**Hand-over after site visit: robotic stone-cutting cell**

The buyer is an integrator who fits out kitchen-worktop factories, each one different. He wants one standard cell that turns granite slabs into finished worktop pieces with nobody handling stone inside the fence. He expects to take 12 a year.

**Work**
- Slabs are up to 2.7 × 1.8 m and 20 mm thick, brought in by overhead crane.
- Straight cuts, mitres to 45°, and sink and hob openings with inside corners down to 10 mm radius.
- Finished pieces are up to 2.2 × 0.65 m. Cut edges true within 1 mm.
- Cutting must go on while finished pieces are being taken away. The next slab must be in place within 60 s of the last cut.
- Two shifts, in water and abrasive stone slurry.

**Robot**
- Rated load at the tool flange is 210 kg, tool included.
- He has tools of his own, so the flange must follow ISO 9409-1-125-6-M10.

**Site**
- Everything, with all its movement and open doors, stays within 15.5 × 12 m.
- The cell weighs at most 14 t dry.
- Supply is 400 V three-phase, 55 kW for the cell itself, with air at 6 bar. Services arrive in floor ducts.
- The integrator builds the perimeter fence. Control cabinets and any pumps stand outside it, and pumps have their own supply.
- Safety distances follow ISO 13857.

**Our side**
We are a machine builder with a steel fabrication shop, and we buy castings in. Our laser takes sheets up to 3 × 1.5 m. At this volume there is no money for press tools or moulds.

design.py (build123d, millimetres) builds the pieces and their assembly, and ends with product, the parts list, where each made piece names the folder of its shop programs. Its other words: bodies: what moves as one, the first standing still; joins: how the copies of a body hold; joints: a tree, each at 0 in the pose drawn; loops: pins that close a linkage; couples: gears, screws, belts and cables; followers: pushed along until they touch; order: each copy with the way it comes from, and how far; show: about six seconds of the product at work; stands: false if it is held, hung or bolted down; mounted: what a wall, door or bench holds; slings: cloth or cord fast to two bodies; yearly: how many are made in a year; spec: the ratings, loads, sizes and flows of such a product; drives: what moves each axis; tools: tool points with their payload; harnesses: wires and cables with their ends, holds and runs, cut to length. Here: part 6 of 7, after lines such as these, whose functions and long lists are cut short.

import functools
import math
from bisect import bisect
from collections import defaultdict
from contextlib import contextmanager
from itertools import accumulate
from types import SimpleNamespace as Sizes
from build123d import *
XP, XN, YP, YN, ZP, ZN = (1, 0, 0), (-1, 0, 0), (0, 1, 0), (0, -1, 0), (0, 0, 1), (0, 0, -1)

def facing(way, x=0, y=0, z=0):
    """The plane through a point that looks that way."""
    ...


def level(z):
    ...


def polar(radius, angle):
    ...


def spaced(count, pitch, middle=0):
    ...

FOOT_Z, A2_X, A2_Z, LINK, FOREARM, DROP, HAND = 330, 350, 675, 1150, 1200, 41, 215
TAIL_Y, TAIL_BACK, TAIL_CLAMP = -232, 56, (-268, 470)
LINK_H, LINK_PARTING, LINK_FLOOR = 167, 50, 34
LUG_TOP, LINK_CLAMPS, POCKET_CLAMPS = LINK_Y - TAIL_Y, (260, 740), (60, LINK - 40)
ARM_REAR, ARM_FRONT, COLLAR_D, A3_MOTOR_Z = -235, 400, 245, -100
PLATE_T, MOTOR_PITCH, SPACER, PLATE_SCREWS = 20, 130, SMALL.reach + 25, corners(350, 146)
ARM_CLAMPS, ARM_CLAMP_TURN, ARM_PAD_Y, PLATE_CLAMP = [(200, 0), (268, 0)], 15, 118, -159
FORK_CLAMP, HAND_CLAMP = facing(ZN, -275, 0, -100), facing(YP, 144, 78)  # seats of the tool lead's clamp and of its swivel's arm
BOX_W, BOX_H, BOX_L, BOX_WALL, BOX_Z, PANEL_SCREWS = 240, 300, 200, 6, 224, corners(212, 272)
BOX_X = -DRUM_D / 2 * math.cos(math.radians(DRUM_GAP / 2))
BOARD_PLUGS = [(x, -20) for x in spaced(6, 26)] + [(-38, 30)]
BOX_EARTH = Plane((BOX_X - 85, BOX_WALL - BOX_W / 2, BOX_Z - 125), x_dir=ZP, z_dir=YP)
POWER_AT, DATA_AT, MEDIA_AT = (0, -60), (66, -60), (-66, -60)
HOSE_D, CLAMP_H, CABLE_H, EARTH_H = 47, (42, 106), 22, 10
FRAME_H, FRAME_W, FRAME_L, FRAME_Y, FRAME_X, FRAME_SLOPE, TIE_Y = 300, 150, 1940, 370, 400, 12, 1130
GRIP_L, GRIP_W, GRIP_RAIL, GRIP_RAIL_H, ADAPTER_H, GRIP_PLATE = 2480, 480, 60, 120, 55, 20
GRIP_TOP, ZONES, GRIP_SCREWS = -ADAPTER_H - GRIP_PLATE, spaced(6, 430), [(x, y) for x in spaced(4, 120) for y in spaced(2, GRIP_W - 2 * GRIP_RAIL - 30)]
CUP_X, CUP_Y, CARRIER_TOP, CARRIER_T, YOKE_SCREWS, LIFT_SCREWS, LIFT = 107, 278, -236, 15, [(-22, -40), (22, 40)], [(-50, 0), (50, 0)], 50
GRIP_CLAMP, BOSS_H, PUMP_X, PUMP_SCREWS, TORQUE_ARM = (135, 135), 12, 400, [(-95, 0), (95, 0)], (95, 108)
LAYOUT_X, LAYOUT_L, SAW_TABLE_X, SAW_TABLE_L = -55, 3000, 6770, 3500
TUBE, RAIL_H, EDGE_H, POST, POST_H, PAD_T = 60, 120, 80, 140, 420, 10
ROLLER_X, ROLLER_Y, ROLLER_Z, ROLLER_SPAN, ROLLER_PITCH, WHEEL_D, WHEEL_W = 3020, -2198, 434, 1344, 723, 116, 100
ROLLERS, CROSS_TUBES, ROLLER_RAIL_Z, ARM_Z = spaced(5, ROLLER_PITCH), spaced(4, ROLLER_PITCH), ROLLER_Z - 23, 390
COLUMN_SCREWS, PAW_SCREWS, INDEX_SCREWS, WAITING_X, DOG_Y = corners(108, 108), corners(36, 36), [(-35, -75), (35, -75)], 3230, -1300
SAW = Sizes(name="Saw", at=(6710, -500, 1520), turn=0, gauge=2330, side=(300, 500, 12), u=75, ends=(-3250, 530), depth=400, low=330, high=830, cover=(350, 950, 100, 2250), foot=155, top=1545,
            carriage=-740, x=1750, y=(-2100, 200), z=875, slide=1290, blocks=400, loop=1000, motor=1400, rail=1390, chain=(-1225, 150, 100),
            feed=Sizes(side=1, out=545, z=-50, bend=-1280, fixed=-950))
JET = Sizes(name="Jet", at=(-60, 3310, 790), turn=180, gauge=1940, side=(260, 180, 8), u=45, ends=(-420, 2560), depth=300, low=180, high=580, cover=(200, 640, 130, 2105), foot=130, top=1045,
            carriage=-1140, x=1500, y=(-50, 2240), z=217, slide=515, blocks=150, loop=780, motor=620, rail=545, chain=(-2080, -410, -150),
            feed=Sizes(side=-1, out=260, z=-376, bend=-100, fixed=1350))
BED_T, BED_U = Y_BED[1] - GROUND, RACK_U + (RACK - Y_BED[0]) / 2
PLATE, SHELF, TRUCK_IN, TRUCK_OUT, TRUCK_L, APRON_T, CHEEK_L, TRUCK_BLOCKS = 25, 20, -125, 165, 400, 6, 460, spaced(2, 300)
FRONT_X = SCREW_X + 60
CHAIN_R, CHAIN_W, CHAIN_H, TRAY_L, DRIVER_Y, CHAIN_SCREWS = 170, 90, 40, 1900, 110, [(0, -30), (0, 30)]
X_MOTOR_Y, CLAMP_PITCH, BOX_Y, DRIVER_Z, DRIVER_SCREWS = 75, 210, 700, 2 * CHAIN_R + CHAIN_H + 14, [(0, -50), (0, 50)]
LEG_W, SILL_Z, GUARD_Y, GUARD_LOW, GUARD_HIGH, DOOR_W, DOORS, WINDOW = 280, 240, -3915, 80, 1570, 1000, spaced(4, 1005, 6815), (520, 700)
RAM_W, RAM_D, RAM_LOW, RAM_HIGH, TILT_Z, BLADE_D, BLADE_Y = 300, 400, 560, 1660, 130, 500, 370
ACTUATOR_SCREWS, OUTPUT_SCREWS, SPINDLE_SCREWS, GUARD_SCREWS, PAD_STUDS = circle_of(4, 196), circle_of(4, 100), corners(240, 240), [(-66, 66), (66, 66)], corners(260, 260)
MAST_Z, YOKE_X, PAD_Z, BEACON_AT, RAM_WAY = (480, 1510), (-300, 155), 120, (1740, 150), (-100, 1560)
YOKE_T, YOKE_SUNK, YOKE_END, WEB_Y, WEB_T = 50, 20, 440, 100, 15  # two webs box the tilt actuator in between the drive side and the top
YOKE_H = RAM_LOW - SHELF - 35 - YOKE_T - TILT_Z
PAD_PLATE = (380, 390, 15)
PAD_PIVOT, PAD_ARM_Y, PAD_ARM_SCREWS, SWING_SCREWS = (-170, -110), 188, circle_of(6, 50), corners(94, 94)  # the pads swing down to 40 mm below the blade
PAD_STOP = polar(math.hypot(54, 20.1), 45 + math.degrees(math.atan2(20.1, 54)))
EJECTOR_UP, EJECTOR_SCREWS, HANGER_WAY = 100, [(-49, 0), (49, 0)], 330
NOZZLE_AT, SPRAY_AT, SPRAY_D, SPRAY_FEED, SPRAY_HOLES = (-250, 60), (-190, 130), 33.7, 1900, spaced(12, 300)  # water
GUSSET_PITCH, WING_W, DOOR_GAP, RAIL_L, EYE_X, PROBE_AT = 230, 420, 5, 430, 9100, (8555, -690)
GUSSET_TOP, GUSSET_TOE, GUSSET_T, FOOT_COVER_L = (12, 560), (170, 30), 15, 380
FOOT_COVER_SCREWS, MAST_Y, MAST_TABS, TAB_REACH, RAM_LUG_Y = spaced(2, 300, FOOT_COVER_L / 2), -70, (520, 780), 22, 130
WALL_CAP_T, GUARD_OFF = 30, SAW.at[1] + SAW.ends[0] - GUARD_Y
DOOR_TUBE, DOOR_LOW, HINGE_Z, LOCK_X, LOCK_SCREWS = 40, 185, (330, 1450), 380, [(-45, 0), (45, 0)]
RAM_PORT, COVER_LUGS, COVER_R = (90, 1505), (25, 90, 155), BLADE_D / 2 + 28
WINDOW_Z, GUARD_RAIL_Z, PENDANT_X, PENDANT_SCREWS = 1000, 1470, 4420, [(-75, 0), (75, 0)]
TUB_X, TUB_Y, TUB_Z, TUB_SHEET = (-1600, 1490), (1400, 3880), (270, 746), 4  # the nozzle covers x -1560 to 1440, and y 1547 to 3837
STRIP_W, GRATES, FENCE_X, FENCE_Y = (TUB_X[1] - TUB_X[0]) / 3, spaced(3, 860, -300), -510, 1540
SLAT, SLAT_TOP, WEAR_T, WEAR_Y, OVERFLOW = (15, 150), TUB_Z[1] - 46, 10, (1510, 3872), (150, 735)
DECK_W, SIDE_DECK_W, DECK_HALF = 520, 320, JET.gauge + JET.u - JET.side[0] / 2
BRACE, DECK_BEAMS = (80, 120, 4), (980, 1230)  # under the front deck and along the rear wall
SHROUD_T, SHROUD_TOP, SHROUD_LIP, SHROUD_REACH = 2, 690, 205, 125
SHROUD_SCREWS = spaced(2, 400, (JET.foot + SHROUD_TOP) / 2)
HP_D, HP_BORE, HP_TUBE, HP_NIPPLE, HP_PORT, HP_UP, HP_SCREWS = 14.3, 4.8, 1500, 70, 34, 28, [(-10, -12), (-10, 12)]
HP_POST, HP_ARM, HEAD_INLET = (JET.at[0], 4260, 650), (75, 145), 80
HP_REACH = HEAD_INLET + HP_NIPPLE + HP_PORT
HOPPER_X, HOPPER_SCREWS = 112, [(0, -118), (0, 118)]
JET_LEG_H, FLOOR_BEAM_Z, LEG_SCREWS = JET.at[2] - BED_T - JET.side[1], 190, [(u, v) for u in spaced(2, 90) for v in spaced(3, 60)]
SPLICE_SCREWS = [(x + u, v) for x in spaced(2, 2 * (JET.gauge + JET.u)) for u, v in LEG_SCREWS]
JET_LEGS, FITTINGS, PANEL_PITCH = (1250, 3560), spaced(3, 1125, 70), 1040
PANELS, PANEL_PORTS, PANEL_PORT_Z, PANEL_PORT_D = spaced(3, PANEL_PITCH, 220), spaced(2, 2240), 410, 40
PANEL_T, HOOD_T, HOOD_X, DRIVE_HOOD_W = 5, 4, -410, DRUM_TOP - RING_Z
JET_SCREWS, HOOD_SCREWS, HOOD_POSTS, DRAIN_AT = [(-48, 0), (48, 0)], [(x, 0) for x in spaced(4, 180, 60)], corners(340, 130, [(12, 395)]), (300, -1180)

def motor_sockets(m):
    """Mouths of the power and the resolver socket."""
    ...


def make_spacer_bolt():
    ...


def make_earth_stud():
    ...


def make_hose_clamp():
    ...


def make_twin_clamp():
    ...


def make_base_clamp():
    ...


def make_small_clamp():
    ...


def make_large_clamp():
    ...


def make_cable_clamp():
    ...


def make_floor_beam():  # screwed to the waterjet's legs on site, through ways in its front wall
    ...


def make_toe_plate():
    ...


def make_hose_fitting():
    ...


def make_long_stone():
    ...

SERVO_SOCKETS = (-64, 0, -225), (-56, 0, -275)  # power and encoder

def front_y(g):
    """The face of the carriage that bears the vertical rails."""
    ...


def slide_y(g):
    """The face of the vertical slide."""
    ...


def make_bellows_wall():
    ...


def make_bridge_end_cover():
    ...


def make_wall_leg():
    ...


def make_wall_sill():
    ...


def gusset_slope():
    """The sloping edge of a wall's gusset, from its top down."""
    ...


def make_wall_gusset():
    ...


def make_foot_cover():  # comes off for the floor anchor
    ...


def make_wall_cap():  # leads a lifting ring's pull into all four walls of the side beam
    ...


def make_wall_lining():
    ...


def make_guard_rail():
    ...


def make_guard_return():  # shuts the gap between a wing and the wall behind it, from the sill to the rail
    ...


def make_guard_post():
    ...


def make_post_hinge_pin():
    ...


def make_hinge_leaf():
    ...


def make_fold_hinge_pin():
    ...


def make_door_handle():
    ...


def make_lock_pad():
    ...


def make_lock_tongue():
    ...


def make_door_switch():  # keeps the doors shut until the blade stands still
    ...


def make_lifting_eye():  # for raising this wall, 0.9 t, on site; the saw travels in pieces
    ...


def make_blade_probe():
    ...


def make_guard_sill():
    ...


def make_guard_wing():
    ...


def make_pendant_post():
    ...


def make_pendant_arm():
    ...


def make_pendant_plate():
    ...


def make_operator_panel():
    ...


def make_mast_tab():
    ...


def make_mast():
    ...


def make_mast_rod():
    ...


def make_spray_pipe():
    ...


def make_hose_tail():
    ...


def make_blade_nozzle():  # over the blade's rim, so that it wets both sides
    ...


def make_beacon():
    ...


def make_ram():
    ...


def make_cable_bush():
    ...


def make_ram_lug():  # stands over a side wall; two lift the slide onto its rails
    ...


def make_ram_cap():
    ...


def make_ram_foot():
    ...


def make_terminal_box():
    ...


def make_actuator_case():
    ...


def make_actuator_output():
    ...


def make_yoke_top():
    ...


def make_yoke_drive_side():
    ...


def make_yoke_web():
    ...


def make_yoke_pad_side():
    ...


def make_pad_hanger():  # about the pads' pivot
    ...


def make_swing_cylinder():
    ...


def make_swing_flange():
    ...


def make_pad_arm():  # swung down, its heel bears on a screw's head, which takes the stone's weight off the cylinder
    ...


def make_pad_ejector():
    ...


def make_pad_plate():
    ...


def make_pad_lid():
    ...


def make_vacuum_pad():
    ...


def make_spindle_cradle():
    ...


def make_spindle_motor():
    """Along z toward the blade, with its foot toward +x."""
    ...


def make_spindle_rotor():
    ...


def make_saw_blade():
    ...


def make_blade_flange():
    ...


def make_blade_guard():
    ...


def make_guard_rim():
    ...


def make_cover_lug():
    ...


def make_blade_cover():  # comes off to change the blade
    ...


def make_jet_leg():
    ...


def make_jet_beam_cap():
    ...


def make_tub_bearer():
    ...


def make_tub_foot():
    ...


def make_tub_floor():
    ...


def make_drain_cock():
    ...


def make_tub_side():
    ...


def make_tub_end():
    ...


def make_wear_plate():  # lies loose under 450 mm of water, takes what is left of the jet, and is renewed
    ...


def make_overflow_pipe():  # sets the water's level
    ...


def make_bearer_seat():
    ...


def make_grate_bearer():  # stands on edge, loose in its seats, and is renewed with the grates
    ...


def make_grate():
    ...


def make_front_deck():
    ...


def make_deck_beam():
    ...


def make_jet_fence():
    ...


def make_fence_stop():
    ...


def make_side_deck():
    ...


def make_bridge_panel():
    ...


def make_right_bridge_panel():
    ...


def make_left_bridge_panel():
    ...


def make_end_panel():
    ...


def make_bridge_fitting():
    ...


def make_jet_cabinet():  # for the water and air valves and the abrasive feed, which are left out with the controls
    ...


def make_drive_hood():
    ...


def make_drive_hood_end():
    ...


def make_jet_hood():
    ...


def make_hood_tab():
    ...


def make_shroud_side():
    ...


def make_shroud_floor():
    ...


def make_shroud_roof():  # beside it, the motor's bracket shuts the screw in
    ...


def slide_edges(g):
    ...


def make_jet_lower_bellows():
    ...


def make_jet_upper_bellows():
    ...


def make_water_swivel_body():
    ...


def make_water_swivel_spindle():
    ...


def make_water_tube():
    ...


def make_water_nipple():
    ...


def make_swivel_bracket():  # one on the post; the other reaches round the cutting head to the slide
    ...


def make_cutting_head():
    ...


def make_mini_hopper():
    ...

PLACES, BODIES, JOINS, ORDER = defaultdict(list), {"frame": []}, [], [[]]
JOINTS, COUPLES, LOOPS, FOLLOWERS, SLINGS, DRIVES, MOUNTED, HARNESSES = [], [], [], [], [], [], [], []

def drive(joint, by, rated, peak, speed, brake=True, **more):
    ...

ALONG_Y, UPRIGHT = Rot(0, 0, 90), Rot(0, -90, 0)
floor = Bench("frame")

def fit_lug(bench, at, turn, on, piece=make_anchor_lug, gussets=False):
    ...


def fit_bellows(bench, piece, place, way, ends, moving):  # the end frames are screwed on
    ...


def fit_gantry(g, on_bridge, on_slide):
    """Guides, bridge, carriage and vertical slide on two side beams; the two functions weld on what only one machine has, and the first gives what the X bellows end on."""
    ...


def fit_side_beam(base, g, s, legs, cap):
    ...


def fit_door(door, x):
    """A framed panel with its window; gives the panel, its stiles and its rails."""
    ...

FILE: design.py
def fit_doors(hand, inward, cap, sill):
    """A wing with its post, and two doors that fold outward against each other."""
    (outer, inner), sill_top = DOORS[::inward][:2], GUARD_LOW + 1.5 * TUBE
    edge = outer - inward * (DOOR_W / 2 + DOOR_GAP)
    post = floor.put(make_guard_post, Pos(edge - inward * TUBE / 2, GUARD_Y + TUBE / 2, (sill_top + GUARD_RAIL_Z - TUBE / 2) / 2) * UPRIGHT, weld=sill)
    rail = floor.put(make_guard_rail, Pos(edge - inward * RAIL_L / 2, GUARD_Y + (GUARD_OFF - WALL_CAP_T) / 2, GUARD_RAIL_Z), weld=(cap, post))
    wing = floor.put(make_guard_wing, facing(YN, edge - inward * WING_W / 2, GUARD_Y), YN, weld=(rail, post, sill))
    floor.put(make_guard_return, facing(XP, edge - inward * (WING_W - 20), GUARD_Y), (-inward, 0, 0), weld=(wing, rail, sill))
    lock = floor.at(Pos(inner + inward * LOCK_X, GUARD_Y + 78, sill_top + 10))
    lock.put(make_lock_pad, level(-10), weld=sill)
    switch = lock.put(make_door_switch)
    lock.screws(6, 16, level(8), LOCK_SCREWS)

    hinges = lambda x, y, up: [Plane((x + inward * DOOR_GAP / 2, y, z), x_dir=(inward, 0, 0), z_dir=(0, 0, up * inward)) for z in HINGE_Z]
    swings, folds = hinges(edge, GUARD_Y - 13, 1), hinges(outer + inward * DOOR_W / 2, GUARD_Y + DOOR_TUBE + 10, -1)
    first = floor.joint(f"{hand} door", f"{hand} outer door", -swings[0], (0, 90), holds_by="hand")
    second = first.joint(f"{hand} fold", f"{hand} inner door", -folds[0], (0, 180), holds_by="hand", after={f"{hand} door": 90})
    with floor.group(f"{hand} doors", YN):
        panel, near, _ = fit_door(first, outer)
        for place in folds:
            first.put(make_fold_hinge_pin, place, YP, weld=near[inward > 0])
            second.put(make_hinge_leaf, place, along=True, weld=f"Door stile-{len(PLACES['Door stile']) + 1 + (inward < 0)}")
        with floor.group(f"{hand} inner door", YN):
            front, _, rails = fit_door(second, inner)
            second.put(make_lock_tongue, Pos(inner + inward * LOCK_X, GUARD_Y, DOOR_LOW + DOOR_TUBE), YP, weld=rails[0])
            second.put(make_door_handle, facing(YN, inner + inward * (DOOR_W / 2 - 70), GUARD_Y - 3, WINDOW_Z), YN, weld=front)
        for place in swings:
            first.put(make_hinge_leaf, place, YN, weld=panel)
            floor.put(make_post_hinge_pin, place, along=True, weld=wing)
    return Sizes(hand=hand, rail=rail, lock=lock, switch=switch)

def fit_saw():
    g, ground = SAW, -SAW.at[2]
    base, fronts, feet, slopes = floor.at(Pos(*g.at)), [], [], []
    ram_y = slide_y(g) - RAM_D / 2
    for s in (-1, 1):
        x, stands = s * (g.gauge + g.u), (g.ends[0] + LEG_W / 2, g.ends[1] - LEG_W / 2)
        legs = base.put(make_wall_leg, [Pos(x, y, (ground - BED_T - g.side[1]) / 2) * UPRIGHT for y in stands])
        base.put(make_wall_sill, Pos(x - s * 70, sum(g.ends) / 2, ground + SILL_Z) * ALONG_Y, (-s, 0, 0), weld=tuple(legs))
        for leg, y, inward in zip(legs, stands, (1, -1)):
            fit_lug(base, (x + s * 55, y + inward * LEG_W / 2, ground), 90 * inward, leg)
            toe = x + s * (g.side[0] / 2 - 20)
            foot = base.at(Pos(toe, y, ground) * Rot(0, 0, 90 - 90 * s)).at(facing(YN, y=GUSSET_T / 2))
            gussets = foot.put(make_wall_gusset, [level(v) for v in spaced(2, GUSSET_PITCH)], YP, weld=leg)
            fit_lug(base, (toe, y, ground), 90 - 90 * s, (leg, *gussets), make_toe_plate)
            slopes.append(foot.at(gusset_slope()))
        side, caps = fit_side_beam(base, g, s, legs, make_wall_cap)
        fronts.append(caps[0])
        feet.append(legs[0])
    base.put(make_wall_lining, [facing(XN, x - g.side[0] / 2, y, ground + 530) for y in spaced(2, (g.ends[1] - g.ends[0]) / 2, sum(g.ends) / 2)], XN, 100, weld=side)

    y = g.at[1] + g.ends[0]
    sill = floor.put(make_guard_sill, Pos(g.at[0], (GUARD_Y + y) / 2, GUARD_LOW + TUBE), YN, weld=tuple(feet))  # bolted on site
    doors = fit_doors("left", 1, fronts[0], sill), fit_doors("right", -1, fronts[1], sill)
    floor.put(make_lifting_eye, Pos(EYE_X, y - WALL_CAP_T / 2 - 60, g.at[2] - BED_T) * ALONG_Y, weld=fronts[1])
    for slope in slopes:
        slope.put(make_foot_cover, travel=50)
        slope.screws(6, 16, level(3), [(x, y) for x in FOOT_COVER_SCREWS for y in spaced(2, GUSSET_PITCH)])
    floor.anchor(make_blade_probe, Pos(*PROBE_AT))
    x, y, z = PENDANT_X, GUARD_Y + 80, GUARD_RAIL_Z + TUBE / 2
    post = floor.put(make_pendant_post, Pos(x, y, z + 150) * UPRIGHT, weld=doors[0].rail)
    arm = floor.put(make_pendant_arm, Pos(x, y - 260, z + 300 + TUBE / 2) * ALONG_Y, weld=post)
    post = floor.put(make_pendant_post, Pos(x, y - 520, z + 150) * UPRIGHT, ZN, weld=arm)
    pendant = floor.at(Pos(x, y - 520, z - 10) * Rot(0, 0, 12))
    pendant.put(make_pendant_plate, way=ZN, weld=post)
    pendant.put(make_operator_panel, way=ZN)
    pendant.screws(8, 30, level(10), PENDANT_SCREWS)

    def on_bridge(bridge, girder, cheeks, ends):
        masts = bridge.put(make_mast, [Pos(x, MAST_Y, sum(MAST_Z) / 2) * UPRIGHT for x in spaced(2, 2 * (g.gauge + TRUCK_OUT + SHELF) + TUBE)], weld=ends)
        for mast, way in zip(masts, (XN, XP)):
            face, spots = bridge.at(facing(way, way[0] * (g.gauge + TRUCK_OUT + SHELF), MAST_Y - TUBE / 2 - TAB_REACH)), [(0, way[0] * z) for z in MAST_TABS]
            face.put(make_mast_tab, [Pos(*p) for p in spots], travel=50, weld=mast)
            face.screws(8, 20, level(6), spots)
        bridge.put(make_mast_rod, Pos(0, MAST_Y, MAST_Z[1] - 20), weld=tuple(masts))
        pipe = bridge.put(make_spray_pipe, Pos(0, *SPRAY_AT), ZN, weld=tuple(cheeks))
        bridge.put(make_hose_tail, facing(YP, SPRAY_FEED, *SPRAY_AT).offset(SPRAY_D / 2), YP, weld=pipe)
        walls = bridge.put(make_bellows_wall, [facing(XP, x) for x in (-g.cover[3] - 6, g.cover[3])], YN, weld=girder)
        bridge.put(make_bridge_end_cover, [facing(XP, x) for x in (-g.gauge - TRUCK_OUT, g.cover[3] + 6)], YN, weld=list(zip(walls, ends)))
        return walls

    def on_slide(slide, body):
        ram = slide.put(make_ram, Pos(0, ram_y, (RAM_LOW + RAM_HIGH) / 2) * UPRIGHT, YN, weld=body)
        cap = slide.put(make_ram_cap, Pos(0, ram_y, RAM_HIGH), weld=ram)
        slide.put(make_ram_lug, [facing(XP, x, ram_y + RAM_LUG_Y, RAM_HIGH + 6) for x in spaced(2, RAM_W - 18, -5)], weld=cap)
        slide.put(make_ram_foot, Pos(0, ram_y, RAM_LOW - SHELF), ZN, weld=ram)
        slide.put(make_terminal_box, facing(XN, -RAM_W / 2, ram_y - 20, RAM_LOW + 155), XN, weld=ram)

    saw = fit_gantry(g, on_bridge, on_slide)
    saw.carriage.put(make_terminal_box, facing(YP, 60, front_y(g) + PLATE, g.top - 100), YP, 100, weld="Saw front plate-1")
    saw.bridge.put(make_beacon, Pos(*BEACON_AT, g.high))

    # Head: swivel, tilt and spindle
    centre, under = saw.slide.at(Pos(0, ram_y, TILT_Z)), facing(ZN, z=RAM_LOW - SHELF - TILT_Z)
    away, flank = ((YN, 900), (ZP, 2000)), saw.slide.at(facing(XP, RAM_W / 2, ram_y))
    flank.put(make_cable_bush, Pos(*RAM_WAY), travel=30, press="Ram-1")
    yoke = centre.joint("saw C", "saw yoke", under, (-180, 180), after={"saw Z": -400})
    cradle = yoke.joint("saw A", "saw cradle", facing(XP, YOKE_X[1]), (0, 90))
    blade = cradle.joint("saw blade", "saw blade", facing(YN), frame=facing(YN).location)
    pivot = yoke.at(facing(YN, PAD_PIVOT[0], PAD_ARM_Y + 2 + SHELF, PAD_PIVOT[1]))
    swing = pivot.joint("saw pads", "saw pads", Plane.XY, (0, 90))
    drive("saw C", (centre.put(make_actuator_case, under, ZN), yoke.put(make_actuator_output, under, along=True)), 600, 1200, 60)
    centre.screws(10, 40, under.offset(20), ACTUATOR_SCREWS)
    with yoke.group("saw yoke", ZN, 100):
        top = yoke.put(make_yoke_top, level(YOKE_H))
        sides = [yoke.put(piece, facing(XP, x), ZN, weld=top) for piece, x in zip((make_yoke_pad_side, make_yoke_drive_side), YOKE_X)]
        yoke.put(make_yoke_web, [facing(YN, y=y) for y in (-WEB_Y, WEB_Y + WEB_T)], ZN, weld=(top, sides[1]))
        pivot.put(make_cable_bush, Pos(0, HANGER_WAY, SHELF), press=pivot.put(make_pad_hanger, way=ZN, weld=top))
        yoke.put(make_cable_bush, facing(ZN, z=YOKE_H), ZN, press=top)
    yoke.by_way_of((ZN, 100), *away)
    yoke.screws(10, 50, facing(ZN, z=YOKE_H + YOKE_SUNK), OUTPUT_SCREWS)
    yoke.by_way_of((ZN, 600), *away)
    drive("saw pads", (pivot.put(make_swing_cylinder, way=ZN, travel=60), swing.put(make_swing_flange, along=True)), 40, 40, 90, brake=False)
    pivot.screws(8, 30, facing(ZN, z=-12), SWING_SCREWS)
    pivot.screws(10, 20, level(SHELF), [PAD_STOP])
    pivot.put(make_pad_ejector, facing(ZN, y=EJECTOR_UP), ZN, 60)
    pivot.screws(6, 25, facing(ZN, 0, EJECTOR_UP, -6), EJECTOR_SCREWS)
    pads, side = yoke.on(swing).at(facing(XP, YOKE_X[0] - 5 - PAD_PLATE[2], 0, PAD_Z)), facing(XN, YOKE_X[1])
    with yoke.group("saw pads", XN):
        body = pads.put(make_pad_plate)
        swing.put(make_pad_arm, level(SHELF + 2), XP, weld=body)
        pads.put(make_pad_lid, level(PAD_PLATE[2]), glue=body)
        pads.put(make_vacuum_pad, [facing(ZN, x, y) for x, y in PAD_STUDS], ZN)
        port = pads.at(facing(XP, PAD_PLATE[0] / 2, PAD_STUDS[0][1], PAD_PLATE[2] / 2))
        port.put(make_hose_fitting)
    swing.screws(8, 30, level(2 * SHELF + 2), PAD_ARM_SCREWS)
    yoke.by_way_of(*away)
    drive("saw A", (yoke.put(make_actuator_case, side, XN, 260), cradle.put(make_actuator_output, side, along=True)), 600, 1200, 60)
    yoke.by_way_of((XN, 260), *away)
    yoke.screws(10, 40, side.offset(20), ACTUATOR_SCREWS)
    yoke.by_way_of((XN, 70), *away)
    cradle.put(make_spindle_cradle, side.offset(35), ZN, 400)
    cradle.screws(10, 40, side.offset(35 + SHELF - 11), OUTPUT_SCREWS)
    yoke.by_way_of((XN, 60), *away)
    nose = cradle.at(facing(YN))
    drive("saw blade", (nose.put(make_spindle_motor, travel=600), blade.put(make_spindle_rotor, along=True)), 48, 96, 18000, False)
    cradle.screws(10, 40, facing(XN, 80), SPINDLE_SCREWS)
    yoke.by_way_of((XN, 45), *away)
    with nose.group("blade guard", YP, 100):
        guard = nose.put(make_blade_guard, level(BLADE_Y - 40))
        rim = nose.put(make_guard_rim, level(BLADE_Y - 37), weld=guard)
        nose.put(make_cover_lug, [Pos(0, 0, BLADE_Y + 23) * Rot(0, 0, a) for a in COVER_LUGS], weld=rim)
        nose.put(make_blade_nozzle, Pos(*NOZZLE_AT, BLADE_Y - 40), ZN, 80, weld=guard)
    nose.screws(8, 20, level(BLADE_Y - 37), GUARD_SCREWS)
    blade.put(make_saw_blade, level(BLADE_Y))
    blade.put(make_blade_flange, level(BLADE_Y + 4))
    blade.screws(16, 50, level(BLADE_Y + 22))
    nose.put(make_blade_cover, level(BLADE_Y + 33))
    nose.screws(8, 20, level(BLADE_Y + 36), [polar(COVER_R, a) for a in COVER_LUGS])
    vars(saw).update(centre=centre, yoke=yoke, nose=nose, pendant=pendant, flank=flank, pivot=pivot, port=port, doors=doors)
    return saw


def fit_shroud(carriage):
    """With two pleated covers, this frame shuts the waterjet's vertical rails and screw in."""
    with carriage.group("shroud", YN):
        bottom = carriage.put(make_shroud_floor, level(JET.foot - SHROUD_T))
        sides = carriage.put(make_shroud_side, [level(JET.foot), Pos(0, 0, SHROUD_TOP) * Rot(0, 180, 0)], weld=bottom)
        carriage.put(make_shroud_roof, level(SHROUD_TOP), weld=tuple(sides))
    for way, x in ((XN, -FRONT_X), (XP, FRONT_X)):
        carriage.screws(6, 16, facing(way, x + way[0] * SHROUD_T, front_y(JET) + PLATE / 2), [(0, way[0] * z) for z in SHROUD_SCREWS])


def fit_scissor(inlet):
    """From a swivel on a post behind the tub to the one at the cutting head's inlet; gives the first."""
    post, stand = floor.at(Pos(*HP_POST)), floor.at(Pos(HP_POST[0] + HP_REACH + 100, HP_POST[1] + sum(HP_ARM) / 2))
    column = stand.put(make_jet_leg, Pos(0, 0, JET_LEG_H / 2) * UPRIGHT)
    for side in (-1, 1):
        fit_lug(stand, (0, side * 60), side * 90, column)
    post.put(make_swivel_bracket, level(-2 * HP_UP - PAD_T), XN, weld=column)
    x, y, rise = inlet.frame.position - post.frame.position
    link, stub, span = HP_TUBE + 2 * HP_PORT, HP_NIPPLE + 2 * HP_PORT, math.sqrt(x * x + y * y - 4 * HP_UP ** 2)
    heading, slope, spread = (math.degrees(a) for a in (math.atan2(y, x) - math.atan2(2 * HP_UP, span), math.atan2(rise, span), math.acos(math.hypot(span, rise) / 2 / link)))
    back, port = Rot(0, 0, 180), Pos(HP_PORT, 0, HP_UP)
    turret = post.joint("water yaw", "water turret", Plane.XY, frame=Rot(0, 0, heading))
    lower = turret.joint("water shoulder", "lower water tube", facing(YP, -stub, HP_UP, HP_UP), frame=facing(YP, -stub, HP_UP, HP_UP).location * Rot(0, 0, -slope - spread))
    elbow = lower.at(Pos(link, 0) * Rot(0, 180, 0))
    upper = elbow.joint("water elbow", "upper water tube", Plane.XY, frame=Rot(0, 0, 180 - 2 * spread))
    wrist = upper.joint("water wrist", "water wrist", facing(ZP, link), frame=Pos(link, 0) * Rot(0, 0, spread - slope))
    LOOPS.append({"between": [wrist.body, inlet.body], "at": inlet.point(0, 0, 0), "axis": inlet.way(ZP)})
    with floor.group("water scissor", YP, 300):
        post.put(make_water_swivel_body)
        turret.put(make_water_swivel_spindle, back, along=True)
        turret.at(back).put(make_water_nipple, port, XP, 30)
        turret.put(make_water_swivel_body, facing(YP, -stub, HP_UP, HP_UP), XN, 30)
        lower.put(make_water_swivel_spindle, along=True)
        lower.put(make_water_tube, port, XP, 30)
        elbow.put(make_water_swivel_body, way=XN, travel=30)
        upper.put(make_water_swivel_spindle, along=True)
        upper.put(make_water_tube, port, XP, 30)
        upper.put(make_water_swivel_spindle, Pos(link, 0) * back, XP, 30)
        wrist.put(make_water_swivel_body, along=True)
        wrist.put(make_water_nipple, Pos(HP_PORT, 0, -HP_UP), XP, 30)
        turret.on(wrist).put(make_water_swivel_spindle, Pos(span, 2 * HP_UP, rise) * back, XP, 30)
        inlet.put(make_water_swivel_body, along=True)
        inlet.put(make_water_nipple, Pos(HP_PORT, 0, -HP_UP), XP, 30)
    for end in (post, inlet):
        end.screws(6, 25, facing(ZN, z=-2 * HP_UP - PAD_T), HP_SCREWS)
    return post


def fit_jet():
    g, ground = JET, -JET.at[2]
    base, x, y, wall = floor.at(Pos(*g.at) * Rot(0, 0, g.turn)), sum(TUB_X) / 2, sum(TUB_Y) / 2, (sum(TUB_Z) + TUB_SHEET) / 2
    bearers = []
    for v in spaced(3, 800, y + 200):
        feet = floor.put(make_tub_foot, [Pos(u, v, TUB_Z[0] / 2 - 100) * UPRIGHT for u in spaced(2, 2000, x)])
        for name, u in zip(feet, spaced(2, 2000, x)):
            fit_lug(floor, (u, v + TUBE / 2), 90, name)
        bearers.append(floor.put(make_tub_bearer, Pos(x, v, TUB_Z[0] - 100), weld=tuple(feet)))
    strips, plates = spaced(3, STRIP_W, x), []
    for u in strips:
        plates.append(floor.put(make_tub_floor, Pos(u, y, TUB_Z[0]), weld=(*plates[-1:], *bearers)))
    outlets = [(u + DRAIN_AT[0], y + DRAIN_AT[1]) for u in strips]
    floor.put(make_drain_cock, [facing(ZN, *at, TUB_Z[0]) for at in outlets[:2]], ZN, 50, weld=plates[:2])
    floor.put(make_overflow_pipe, Pos(*outlets[2], sum(OVERFLOW) / 2) * UPRIGHT, weld=plates[2])
    left = floor.put(make_tub_side, [facing(way, (TUB_X[0] + x) / 2, v, wall) for way, v in zip((YP, YN), TUB_Y)], weld=tuple(plates[:2]))
    right = floor.put(make_tub_side, [facing(way, (TUB_X[1] + x) / 2, v, wall) for way, v in zip((YP, YN), TUB_Y)], travel=500, weld=[(half, *plates[1:]) for half in left])
    ends = floor.put(make_tub_end, [facing(way, u, y, wall) for way, u in zip((XP, XN), TUB_X)], travel=500, weld=[(plates[0], *left), (plates[2], *right)])
    for u, under in zip(spaced(3, STRIP_W - 7.5, x), plates):
        floor.put(make_wear_plate, Pos(u, 0, TUB_Z[0] + TUB_SHEET), travel=600, rests=under)
    slats = spaced(4, 740, y + 20)
    seats = [floor.put(make_bearer_seat, [facing(XP, u, v, SLAT_TOP - SLAT[1]) for v in slats], weld=end) for u, end in zip((TUB_X[0] + TUB_SHEET, TUB_X[1] - TUB_SHEET - 15), ends)]
    bearers = floor.put(make_grate_bearer, [Pos(x, v, SLAT_TOP - SLAT[1] / 2) for v in slats], rests=list(zip(*seats)))

    beams = []
    for s in (-1, 1):
        legs = base.put(make_jet_leg, [Pos(s * (g.gauge + g.u), g.at[1] - v, (ground - BED_T - g.side[1]) / 2) * UPRIGHT for v in JET_LEGS])
        for leg, v in zip(legs, JET_LEGS):
            fit_lug(base, (s * (g.gauge + g.u - 100), g.at[1] - v, ground), 90 + 90 * s, leg)
        beams.append(fit_side_beam(base, g, s, legs, make_jet_beam_cap)[0])
    floor.put(make_floor_beam, Pos(g.at[0], TIE_Y, FLOOR_BEAM_Z), travel=200, weld=("Frame tie-3", "Frame tie-4"))  # the ties are bolted on site
    floor.screws(10, 20, facing(YN, g.at[0], TIE_Y + 55, FLOOR_BEAM_Z), SPLICE_SCREWS)
    floor.by_way_of((YN, 150))
    floor.put(make_side_deck, [Pos(u, 0, TUB_Z[1]) for u in spaced(2, 2 * DECK_HALF - SIDE_DECK_W, g.at[0])], weld=list(zip(ends, beams[::-1])))
    floor.put(make_deck_beam, Pos(g.at[0], TUB_Y[1] + BRACE[1] / 2, TUB_Z[1] - BRACE[0] / 2) * Rot(90, 0, 0), YP, weld=(left[1], right[1]))
    braces = floor.put(make_deck_beam, [Pos(g.at[0], v, TUB_Z[1] - BRACE[1] / 2) for v in DECK_BEAMS], weld=tuple(beams))
    decks = floor.put(make_front_deck, [Plane((g.at[0] + u, TUB_Y[0] + TUB_SHEET, TUB_Z[1]), x_dir=YN, z_dir=XN) for u in (DECK_HALF, -2)], weld=[(right[0], beams[0], *braces), (left[0], beams[1], *braces)])
    grates = floor.put(make_grate, [Pos(u, y, TUB_Z[1] - 21) for u in GRATES], rests=tuple(bearers))
    fence = floor.put(make_jet_fence, Pos(FENCE_X, FENCE_Y - 100, TUB_Z[1] + TUB_SHEET), weld=decks[1])
    floor.put(make_fence_stop, [Pos(u, FENCE_Y - 65, TUB_Z[1] + TUB_SHEET + 40) * ALONG_Y for u in spaced(2, 530, FENCE_X)], weld=fence)
    floor.anchor(make_jet_cabinet, [Pos(-2410, v, 0) for v in (3020, 3660)])
    base.put(make_terminal_box, facing(XP, g.gauge + g.u + g.side[0] / 2, g.at[1] - 1560, -260), XP, weld=beams[1])
    floor.put(make_long_stone, Pos(-400, FENCE_Y + 241, TUB_Z[1] + 4), rests=tuple(grates[:2]))

    def on_bridge(bridge, girder, cheeks, ends):
        panels = [bridge.put(piece, facing(YN, u, g.depth / 2 + PANEL_T), YP, weld=girder) for piece, u in zip((make_right_bridge_panel, make_bridge_panel, make_left_bridge_panel), PANELS)]
        bridge.put(make_end_panel, facing(YN, 0, g.depth / 2 + PANEL_T), YP, weld=girder)
        bridge.put(make_bridge_fitting, [Pos(u, g.depth / 2 + PANEL_T, 80) for u in FITTINGS], YP, weld=panels)  # bolted on
        return ends

    inlet = Pos(0, slide_y(g) - HP_REACH, g.slide + HP_UP) * ALONG_Y
    jet = fit_gantry(g, on_bridge, lambda slide, body: slide.at(inlet).put(make_swivel_bracket, level(-2 * HP_UP - PAD_T), XN, weld=body))
    for piece, z, fixed in ((make_jet_lower_bellows, g.foot, "Shroud floor-1"), (make_jet_upper_bellows, slide_edges(g)[1], "Shroud roof-1")):
        fit_bellows(jet.carriage, piece, Pos(0, slide_y(g) + 1, z) * UPRIGHT, YN, ("Jet slide plate-1", fixed), jet.slide)
    jet.slide.put(make_cutting_head, jet.face)
    jet.slide.by_way_of((YN, 20), (XP, 110), (YN, 400))
    jet.slide.screws(10, 40, jet.face.offset(20), JET_SCREWS)
    jet.hopper = jet.slide.at(jet.face).at(Pos(HOPPER_X, 0))
    jet.hopper.put(make_mini_hopper)
    jet.hopper.screws(8, 30, level(12), HOPPER_SCREWS)
    jet.inlet = jet.slide.at(inlet)
    return jet


def fit_hoods(jet):
    end = jet.bridge.at(facing(XP, JET.gauge + TRUCK_OUT + SHELF))
    end.put(make_spacer_bolt, [Pos(*p) for p in HOOD_POSTS], travel=30)
    with end.group("drive hood"):
        end.put(make_drive_hood_end, level(DRIVE_HOOD_W), weld=end.put(make_drive_hood))
    end.screws(8, 20, level(DRIVE_HOOD_W + 3), HOOD_POSTS)
    with jet.carriage.group("jet hood"):
        jet.carriage.put(make_hood_tab, facing(XP, 130), weld=jet.carriage.put(make_jet_hood, facing(XP, HOOD_X)))
    jet.carriage.screws(8, 20, facing(ZP, 0, front_y(JET) + PLATE / 2, JET.top + HOOD_T), HOOD_SCREWS)


# ---------------------------------------------------------------- wiring

# Free lengths, by the end or hold that each run leads to
CUTS = {
    "Saw drives": {"arm": 2575, "carriage": 220, "bridge": 220, "beacon": 1815, "tray": 650, "split": 230, "chain": 3120, "driver": 2285, "floor": 1735, "rinse1": 1485, "water": 690, "loop": 680, "ram": 1140, "yoke": 1650,
                   "Y1": 520, "Y1 encoder": 540, "Y2": 6255, "Y2 encoder": 6280, "X": 510, "X encoder": 510, "Z": 875, "Z encoder": 910, "C": 1060, "C encoder": 1075, "A": 1150, "A encoder": 1100, "spindle": 850, "ejector": 485, "air": 510},
    "Jet drives": {"driver": 2225, "arm": 3075, "carriage": 220, "bridge": 220, "tray": 540, "split": 255, "chain": 2945, "floor": 585, "rinse1": 1920, "rinse2": 2985, "rinse3": 4175, "loop": 650,
                   "Y1": 385, "Y1 encoder": 410, "Y2": 5315, "Y2 encoder": 5360, "X": 295, "X encoder": 250, "Z": 735, "Z encoder": 705, "air": 750, "metering": 600, "abrasive": 585},
    "Abrasive tube": {"head": 145},
    "Swing hoses": {"cylinder": 155},
    "Pad hose": {"pads": 350},
    "Water riser": {"swivel": 805},
    "Door lock": {"switch": 265},
    "Blade probe": {"switch": 200},
    "Rollers": {"drive": 340, "drive encoder": 355, "clip": 460, "switch": 270},
    "Hoist": {"clip": 270, "column": 240},
    "Crossing hoist": {"far": 555, "near": 670, "column": 680},
    "Index": {"clip": 445, "valve": 160},
    "Operator panel": {"post": 685, "leg": 1375, "cabinet": 790},
    "Arm drives": {"base": 470, "earth": 415, "tail": 1435, **{f"J{axis}": 365 for axis in range(1, 7)},
                   "low": 265, "shoulder": 1980, "rear": 835, "M1": 265, "R1": 320, "M2": 595, "R2": 630, "elbow": 1055, "forearm": 1115, "M4": 420, "R4": 395, "M5": 180, "R5": 240, "M6": 370, "R6": 375, "M3": 550, "R3": 565},
    "Arm media": {"base": 625, "tail": 1365, "shoulder": 1735, "elbow": 495, "forearm": 1020, "fork": 1400, "swivel": 685},
    "Resolver data": {"J7": 215},
    "Valve link": {"to": 310},
    "Earth": {"earth": 150},
    "Gripper feed": {"plate": 115, "pump": 325},
    "Valve feed": {"to": 270},
    "Lift hoses": {"to": 335},
    "Cup hose": {"to": 235},
}
MOTOR_CORES = [("U", "black"), ("V", "brown"), ("W", "grey"), ("PE", "green-yellow"), ("BRAKE+", "red"), ("BRAKE-", "blue")]
ENCODER_CORES = [("ENC+", "brown"), ("ENC-", "blue"), ("DATA+", "white"), ("DATA-", "violet")]
HOSE, TIED, SPIRAL, SLEEVE = {"cover": "conduit 36"}, {"cover": "ties"}, {"cover": "grey spiral"}, {"cover": "sleeve"}


class Harness:
    def __init__(self, name, like=None):
        self.ends, self.holds, self.runs, self.wires, self.cables, self.cuts, self.pins = {}, {}, [], [], [], CUTS.get(like or name, {}), 0
        self.entry = {"name": name, "ends": self.ends, "holds": self.holds, "runs": self.runs, "wires": self.wires, "cables": self.cables}
        HARNESSES.append(self.entry)

    def lay_now(self):
        """It is laid after the piece that was put last, before covers shut it in."""
        self.entry["after"] = ORDER[-1][-1]["put"][-1]

    def end(self, key, bench, on, by, at, out, **more):
        self.ends[key] = {**({"on": on} if on else {}), "by": by, "at": bench.point(*at), "out": bench.way(out), **more}

    def hold(self, key, bench, at, along, **by):
        self.holds[key] = {**by, "at": bench.point(*at), "along": bench.way(along)}

    def clamp(self, key, bench, piece=make_cable_clamp):
        self.hold(key, bench, (0, 0, CLAMP_H[0] if piece is make_hose_clamp else CABLE_H), XP, by=bench.put(piece, travel=150))

    def run(self, start, end, *points, **more):
        self.runs.append({"via": [start, self.cuts.get(end, 0), *(p for some in points for p in some), end], **more})

    def cable(self, kind, d, start, end, **more):
        self.cables.append({"kind": kind, "d": d, "from": start, "to": end, **more})

    def earth(self, bench, on, start, mm2, **more):
        """A protective conductor to the stud on that bench; it leaves toward +x."""
        self.end("earth", bench, on, "ring M8", (0, 0, EARTH_H), XP, row=bench.way(ZP), **more)
        self.wires.append(["PE", start, "earth.1", f"{mm2} mm2 green-yellow"])

    def motor_cable(self, axis, start, end, cores, mm2, d, amps):
        loads = (amps, amps, amps, 0, 1, 1)
        self.cable(f"{cores}x{mm2} screened robot cable", d, start, end, cores=[[f"{axis} {net}", str(self.pins + n + 1), str(n + 1), colour, loads[n]] for n, (net, colour) in enumerate(MOTOR_CORES[:cores])])
        self.pins += cores

    def motor_wires(self, axis, start, end, mm2, amps):
        """Fine-stranded single wires, for a way that twists."""
        for n, ((net, colour), load) in enumerate(zip(MOTOR_CORES, (amps, amps, amps, 0, 1, 1)), 1):
            self.wires.append([f"{axis} {net}", f"{start}.{self.pins + n}", f"{end}.{n}", f"{mm2 if n < 5 else 0.5} mm2 flex 600 V {colour}", load])
        self.pins += len(MOTOR_CORES)

    def servo(self, axis, source, start, bench, case, sockets, out, mm2, d, amps, *points, **more):
        """Power and brake in one cable; the encoder has twisted pairs in a screen of their own."""
        for key, plug, at in zip((axis, f"{axis} encoder"), ("M17 6", "M12 4"), sockets):
            self.end(key, bench, case, plug, at, out, keyed=f"coding {axis}", **more)
            self.run(start, key, *points)
        self.motor_cable(axis, source, axis, 6, mm2, d, amps)
        self.cable("4x0.14 screened twisted-pair robot cable", 4.4, source, key, cores=[[f"{axis} {net}", str(self.pins + n), str(n), colour, 0.1] for n, (net, colour) in enumerate(ENCODER_CORES, 1)])
        self.pins += len(ENCODER_CORES)

    def geared_servo(self, axis, source, start, servo, *points):
        self.servo(axis, source, start, servo.bench, servo.by[0], SERVO_SOCKETS, XN, 0.75, 8, 4, *points)


def led(bench, *points):
    return [bench.point(*p) for p in points]


def wire_arm(robot, gripper, panel):
    foot, carousel, link, arm = robot.foot, robot.carousel, robot.link, robot.arm
    drives, media = Harness("Arm drives"), Harness("Arm media")
    for key, bench in (("base", foot.at(Pos(BOX_X - 18, 0, BOX_Z - BOX_H / 2 + BOX_WALL))), ("tail", carousel.at(Plane((TAIL_CLAMP[0], TAIL_BACK, TAIL_CLAMP[1]), x_dir=(-3, 0, -2), z_dir=YP)))):
        twin = bench.put(make_base_clamp if key == "base" else make_twin_clamp, travel=150)
        if key == "base":
            bench.by_way_of((ZP, 40), (XN, 200))
        for harness, h in zip((media, drives), CLAMP_H):
            harness.hold(key, bench, (0, 0, h), XP, by=twin)
    for harness, (x, _), places, z in zip((drives, media), ARM_CLAMPS, (POCKET_CLAMPS, LINK_CLAMPS), (LINK_FLOOR + 3, LINK_H)):
        harness.clamp("forearm", arm.at(Pos(x, 0, ARM_PAD_Y) * Rot(0, 0, 90 + ARM_CLAMP_TURN)), make_hose_clamp)  # aimed past the link arm, with A3 folded back
        for key, x in zip(("shoulder", "elbow"), places):
            harness.clamp(key, link.at(Pos(x, 0, z)), make_hose_clamp)

    drives.end("X30", panel, "Motor socket-1", "mould", (*POWER_AT, -16), ZN)
    drives.hold("low", carousel, (-370, 290, 520), (1, 1, 1.5))
    drives.clamp("rear", arm.at(facing(YP, ARM_REAR - PLATE_T / 2, 96, PLATE_CLAMP - DROP)), make_small_clamp)
    drives.lay_now()
    drives.run("X30", "base", led(panel, (35, -50, -60), (65, 10, -75), (0, 65, -90), (-65, 15, -105), (-30, -38, -130)), **TIED)
    drives.run("X30", "earth", led(panel, (-50, -100, -60), (-60, -120, -130), (30, -115, -130), (90, -60, -120)))
    drives.earth(foot.at(BOX_EARTH), f"Earth stud-{len(PLACES['Earth stud'])}", "X30.37", 6)
    # Through A1 the wires hang loose and greased, and are clamped with the axis at its zero. Each takes the 185 degrees on 450 mm, or 410 a metre; the thickest bear 720, the pairs 560.
    drives.run("base", "tail", led(foot, (-130, 10, 150), (10, 20, 240), (10, 20, 530), (-40, 24, 660), (-150, 100, 590)))
    drives.run("tail", "low", led(carousel, (-380, 210, 440)), **TIED)
    drives.run("tail", "shoulder", led(carousel, (-430, 110, 420), (-530, -120, 420), (-470, -360, 440), (-200, -450, 420), (80, -460, 470)), led(link, (-70, 0, 170)), **HOSE)
    drives.run("shoulder", "elbow", **HOSE)
    drives.run("elbow", "forearm", led(link, (LINK + 60, 0, 160)), led(arm, (70, -420, 150), (180, -250, 200)), **HOSE)
    drives.run("forearm", "rear", led(arm, (100, 140, 170), (-150, 150, 80), (-150, 130, -140)), **TIED)
    for axis, motor in robot.motors.items():
        (power, resolver), angled = motor_sockets(motor.size), {"exit": arm.way((1, 0, -1) if axis > 3 else ZP)} if axis > 2 else {}
        drives.end(f"M{axis}", motor.bench, motor.housing, f"M{motor.size.power} 6", power, YP, keyed=f"coding {axis}", mm2=6 if axis < 4 else 2.5, **angled)
        drives.end(f"R{axis}", motor.bench, motor.housing, "M12 8", resolver, YP, keyed=f"coding {axis}", **angled)
        drives.ends[f"J{axis}"] = {"board": "Resolver board-1", "ref": f"J{axis}", "keyed": "numbered sleeves"}
        drives.run("base", f"J{axis}", led(panel, (0, 10, -150), (-BOARD_PLUGS[axis - 1][0] / 2, 90, -165), (-BOARD_PLUGS[axis - 1][0], 125, -105)))
        for plug in (f"M{axis}", f"R{axis}"):
            drives.run("low" if axis < 3 else "forearm" if axis == 3 else "rear", plug, led(arm, (-320, 115, -203)) * (axis > 3), **SLEEVE)
        drives.motor_wires(f"A{axis}", "X30", f"M{axis}", *((6, 18) if axis < 4 else (1.5, 7)))
        nets = zip((f"EXC{axis}P", f"EXC{axis}N", f"COS{axis}P", f"COS{axis}N", f"SIN{axis}N", f"SIN{axis}P"), ("white", "brown", "green", "yellow", "grey", "pink"))
        cores = [[net, str(n), str(n), colour, 0.03] for n, (net, colour) in enumerate(nets, 1)]
        for k in (0, 2, 4):
            drives.cable("2x0.14 screened twisted-pair robot cable", 3.2, f"J{axis}", f"R{axis}", cores=cores[k:k + 2])
    data = Harness("Resolver data")
    data.end("X31", panel, "Signal socket-1", "mould", (*DATA_AT, -16), ZN)
    data.ends["J7"] = {"board": "Resolver board-1", "ref": "J7", "keyed": "numbered sleeves"}
    data.run("X31", "J7")
    data.cable("4x0.14 screened cable", 4.4, "X31", "J7", cores=[[net, str(n), str(n), colour, 0.2] for n, (net, colour) in enumerate(zip(("+24V", "GND", "BUS_A", "BUS_B"), ("brown", "blue", "white", "green")), 1)])

    media.end("X71", panel, "Media socket-1", "mould", (*MEDIA_AT, -16), ZN)
    media.clamp("fork", robot.fork.at(FORK_CLAMP), make_small_clamp)
    media.end("swivel", robot.hand, "Swivel stator-1", "mould", (HAND - 40, TORQUE_ARM[1], 0), YP)
    media.lay_now()
    media.run("X71", "base", led(panel, (-80, -30, -65), (-90, 50, -80), (0, 105, -95), (90, 40, -115), (70, -70, -125)))
    media.run("base", "tail", led(foot, (-110, -20, 120), (0, -24, 260), (0, -24, 480), (-50, -20, 600), (-160, 60, 540)))
    media.run("tail", "shoulder", led(carousel, (-400, 50, 420), (-470, -120, 420), (-420, -340, 470), (-180, -400, 480)), led(link, (-230, 100, 230), (50, 0, 215)), **HOSE)
    media.run("shoulder", "elbow", **HOSE)
    media.run("elbow", "forearm", led(arm, (120, -420, -40), (280, -290, 140)), **HOSE)
    media.run("forearm", "fork", led(arm, (300, 220, 40), (430, 200, -300), (620, 100, -330)), **SPIRAL)
    media.run("fork", "swivel", led(robot.fork, (-170, 90, -150), (-80, 230, -80)), led(robot.hand, (110, 260, -10)), **SPIRAL)
    tool = Harness("Gripper feed")
    tool.end("swivel", gripper, "Swivel rotor-1", "mould", (*polar(80, 45), 11 - ADAPTER_H), (1, 1, 0))
    tool.clamp("plate", gripper.at(Pos(*GRIP_CLAMP, -ADAPTER_H) * Rot(0, 0, 45)), make_small_clamp)
    tool.end("pump", gripper, "Vacuum pump-1", "mould", (PUMP_X, 130, GRIP_TOP + 45), YP)
    tool.run("swivel", "plate", **SPIRAL)
    tool.run("plate", "pump", **SPIRAL)
    for harness, ends in ((media, ("X71", "swivel")), (tool, ("swivel", "pump"))):
        harness.cable("PU hose 12x9", 12, *ends)
        harness.cable("2x0.5 robot cable", 4, *ends, amps=1)
        harness.cable("2x0.14 screened twisted-pair robot cable", 3.2, *ends, amps=0.1)

def wire_gripper(grip):
    middle, side = GRIP_TOP - GRIP_RAIL_H / 2, -GRIP_W / 2 - BOSS_H - 20

    def lead(name, like, kinds, start, end, *points):
        harness = Harness(name, like)
        for key, (on, at, out) in zip(("from", "to"), (start, end)):
            harness.end(key, grip, on, "fitting" if len(kinds) == 1 else "mould", at, out)
        harness.run("from", "to", led(grip, *points))
        for kind, d in kinds:
            harness.cable(kind, d, "from", "to")

    hose, pilot, bus = ("PU hose 8x6", 8), ("PU hose 6x4", 6), ("4x0.25 cable", 4.5)
    lead("Valve feed", None, [hose, bus], ("Vacuum pump-1", (PUMP_X - 50, -70, GRIP_TOP + 45), YN), ("Zone valve-4", (ZONES[3] + 50, side, middle + 28), ZP))
    for k, x in enumerate(ZONES, 1):
        valve = f"Zone valve-{k}"
        lead(f"Lift hoses {k}", "Lift hoses", [pilot, pilot], (valve, (x, side, middle + 28), ZP), (f"Lift cylinder-{k}", (x, -40, middle + 55), ZP), (x, -170, GRIP_TOP + 70))
        lead(f"Cup hose {k}", "Cup hose", [hose], (valve, (x + 30, side - 18, middle), YN), (f"Hose fitting-{k + 1}", (x + CUP_X, -CUP_Y, CARRIER_TOP + BOSS_H + 22), ZP), (x + 80, side - 90, middle + 10))
        if k > 1:
            lead(f"Valve link {k}", "Valve link", [hose, bus], (f"Zone valve-{k - 1}", (ZONES[k - 2] + 65, side + 6, middle + 14), XP), (valve, (x - 65, side + 6, middle + 14), XN))


def wire_gantry(gantry, thick, thin, rinsers):
    g, bridge, carriage = gantry.g, gantry.bridge, gantry.carriage
    harness, feed, s = Harness(f"{g.name} drives"), g.feed, g.feed.side
    x, y, z = s * (g.gauge + feed.out), g.depth / 2 - 70, g.low + 70
    into_bridge = [(s * (g.gauge + 320), 130, z + 20), (s * (g.gauge + 170), 60, z), (s * (g.gauge - 300), 60, g.low + 30)]
    harness.end("box", gantry.base, gantry.box, "mould", (s * (g.gauge + g.u + g.side[0] / 2 + 70), feed.fixed + BOX_Y - 160, -200), YN)
    harness.clamp("tray", gantry.base.at(Pos(x, feed.fixed + 30, feed.z) * Rot(0, 0, -90)), thick)
    harness.clamp("driver", gantry.driver, thick)
    harness.clamp("bridge", bridge.at(Pos(x, DRIVER_Y + CLAMP_PITCH, feed.z + DRIVER_Z + 10) * ALONG_Y), thick)
    harness.clamp("chain", bridge.at(Pos(g.chain[1] + 40, y, g.high) * Rot(0, 0, 180)), thin)
    harness.clamp("arm", gantry.arm, thin)
    harness.clamp("carriage", carriage.at(Pos(g.chain[2] + 40 + CLAMP_PITCH, y, g.high + DRIVER_Z + 10)), thin)
    carriage.by_way_of((ZP, 10), (XP, 600))
    harness.run("box", "tray", led(gantry.base, (x - s * 40, feed.fixed + 200, feed.z + 25)), **TIED)
    harness.end("floor", gantry.base, None, "open", (x, feed.fixed + 300, -g.at[2]), ZP)  # hoses go on through a floor duct to their valves
    harness.run("tray", "floor", **TIED)
    harness.run("tray", "driver", led(gantry.base, *[(x, feed.bend, feed.z + CABLE_H + up) for up in (0, 2 * CHAIN_R)]), chain=True, **{"in": f"{g.name} Y chain-1"})
    harness.run("driver", "bridge", **TIED)
    harness.hold("split", bridge, (s * (g.gauge + 400), 470, (z + feed.z + DRIVER_Z) / 2 + 20), XP)
    harness.run("bridge", "split", **TIED)
    harness.run("split", "chain", led(bridge, *into_bridge, (g.chain[1] + 250 + 400 * s, 60, g.low + 60), (g.chain[1] + 240, y, g.high - 120), (g.chain[1] + 190, y, g.high)), **TIED)
    harness.run("chain", "arm", chain=True, **{"in": f"{g.name} X chain-1"})
    harness.run("arm", "carriage", led(carriage, (g.chain[2] + 40 + CLAMP_PITCH / 2, y, g.high + DRIVER_Z + 5)), **TIED)
    across = [*into_bridge, (s * (300 - g.gauge), 20, g.low + 20), (-s * (g.gauge + 190), 60, z), (-s * (g.gauge + 330), 170, z - 70)]
    forward = led(carriage, (g.chain[2] + CLAMP_PITCH + 130, y - 80, g.high + DRIVER_Z + 30))
    for axis, start, servo, way in (("Y1", "split", s, []), ("Y2", "split", -s, led(bridge, *across)), ("X", "carriage", "X", []), ("Z", "carriage", "Z", forward)):
        harness.geared_servo(axis, "box", start, gantry.servos[servo], way)
    for k, (on, at, out) in enumerate(rinsers, 1):
        harness.end(f"rinse{k}", bridge, on, "fitting", at, out)
        harness.run("split", f"rinse{k}", led(bridge, *into_bridge[:2], (at[0] + s * 250, 0, g.low + 50), (at[0] + s * 40, 0, g.low + 60), (at[0], 0, g.low - 20)))
        harness.cable("PU water hose 8x6", 8, "floor", f"rinse{k}")
    return harness


def wire_hopper(jet):
    tube = Harness("Abrasive tube")
    tube.end("hopper", jet.hopper, "Mini hopper-1", "fitting", (0, -110, 48), YN)
    tube.end("head", jet.slide.at(jet.face), "Cutting head-1", "fitting", (20, -195, 55), XP)
    tube.lay_now()
    tube.run("hopper", "head")
    tube.cable("PU abrasive hose 10x7", 10, "hopper", "head")


def wire_jet(jet):
    rinsers = [(f"Bridge fitting-{k}", (x, JET.depth / 2 + PANEL_T, 50), YN) for k, x in enumerate(FITTINGS, 1)]
    harness = wire_gantry(jet, make_large_clamp, make_small_clamp, rinsers)
    harness.clamp("loop", jet.carriage.at(facing(XP, FRONT_X, front_y(JET) + PLATE / 2, JET.loop)), make_small_clamp)
    harness.lay_now()
    harness.run("carriage", "loop", **SPIRAL)
    head = jet.slide.at(jet.face)
    for port, bench, on, at, out, kind, d in (("air", head, "Cutting head-1", (0, 100, 85), ZP, "PU air hose 6x4", 6),
                                              ("metering", jet.hopper, "Mini hopper-1", (-10, 100, 73), YP, "PU air hose 6x4", 6),
                                              ("abrasive", jet.hopper, "Mini hopper-1", (10, 100, 48), YP, "PU abrasive hose 10x7", 10)):
        harness.end(port, bench, on, "fitting", at, out)
        harness.run("loop", port, led(head, (400, 300, 60), (230, 300, 170), (30, 130, 170)) if bench is head else [])
        harness.cable(kind, d, "floor", port)


def wire_scissor(post):
    riser = duct_harness("Water riser", None, post, 240, -220)
    riser.end("swivel", post, "Water swivel body-1", "fitting", (HP_PORT - 26, 0, -HP_UP), XP)  # its cone seats at the bottom of the port
    riser.run("floor", "swivel")
    riser.cable("stainless high-pressure tube 14.3x4.8, 4100 bar", HP_D, "floor", "swivel")


def duct_harness(name, like, bench, x, y):
    """A harness that comes out of a floor duct under that point of the bench."""
    harness = Harness(name, like)
    harness.end("floor", floor, None, "open", (*bench.point(x, y, 0)[:2], 0), ZP)
    return harness


def wire_tables(stations):
    for station in stations:
        harness = duct_harness(f"{station.name.title()} rollers", "Rollers", station.feeler, -280, 200)
        harness.geared_servo("drive", "floor", "floor", station.servo)
        harness.end("switch", station.feeler, station.switch, "lead", (-18, 0, 8), XN)
        harness.hold("clip", station.servo.bench, (-72.5, 0, SHELF / 2), YP, by="glue", on=station.hanger)  # the glued holds are screwed saddle clips
        harness.run("floor", "clip")
        harness.run("clip", "switch")
        harness.cable("3x0.25 cable", 4, "floor", "switch", amps=0.1)
    for k, top in enumerate(stations[1].tops, 1):
        start, cover = "floor", {}
        if k == 2:  # its cable crosses the roller table
            side, cover = floor.at(Pos(ROLLER_X + CROSS_TUBES[-1] - TUBE / 2 - 14, ROLLER_Y, ROLLER_Z)), {"cover": "conduit 21"}
            harness = duct_harness("Crossing hoist", None, side, -60, 460)
            for key, y in (("far", 250), ("near", -400)):
                harness.hold(key, side, (0, y, 0), YN, by="glue", on=stations[1].tie)
                harness.run(start, key, **cover)
                start = key
            way = led(side, (-40, -700, -130), (-120, -800, -60))
        else:
            harness, way = duct_harness(f"Hoist {k}", "Hoist", top, -160, 0), []
            harness.hold(start := "clip", top, (-POST / 2 - 5, 0, -200), ZP, by="glue", on=f"Table post-{k}")
            harness.run("floor", start)
        harness.end("column", top, f"Column case-{k}", "lead", (2 - POST / 2, 0, 6), XN)
        harness.run(start, "column", way)
        harness.cable("5x1.5 cable", 9, "floor", "column", amps=10)
    index = floor.at(Pos(SAW_TABLE_X, DOG_Y, ARM_Z + TUBE / 2 + 39))
    harness = duct_harness("Index", None, index, -260, -45)
    harness.end("valve", index, "Index cylinder-1", "mould", (-25, -45, 0), XN)
    harness.hold("clip", index, (-156, -45, -46), ZP, by="glue", on="Stop shelf-2")
    harness.run("floor", "clip", **TIED)
    harness.run("clip", "valve", **TIED)
    harness.cable("PU air hose 6x4", 6, "floor", "valve")
    harness.cable("5x0.25 cable", 5, "floor", "valve", amps=0.2)


def earth_frames():
    """The waterjet is screwed to the arm's frame, and the saw's walls are welded to each other."""
    for name, on, at in (("Jet earth", "Jet leg-2", (JET.at[0] + JET.gauge, JET_LEGS[1] + 60)), ("Saw earth", "Wall leg-4", (SAW.at[0] + SAW.gauge, SAW.at[1] + SAW.ends[1]))):
        harness, bench = Harness(name, "Earth"), floor.at(Plane((*at, 150), x_dir=ZN, z_dir=YP))
        harness.earth(bench, bench.put(make_earth_stud, travel=50, weld=on), "floor.1", 16)
        harness.end("floor", bench, None, "open", (150, 0, 40), XN)
        harness.run("floor", "earth")
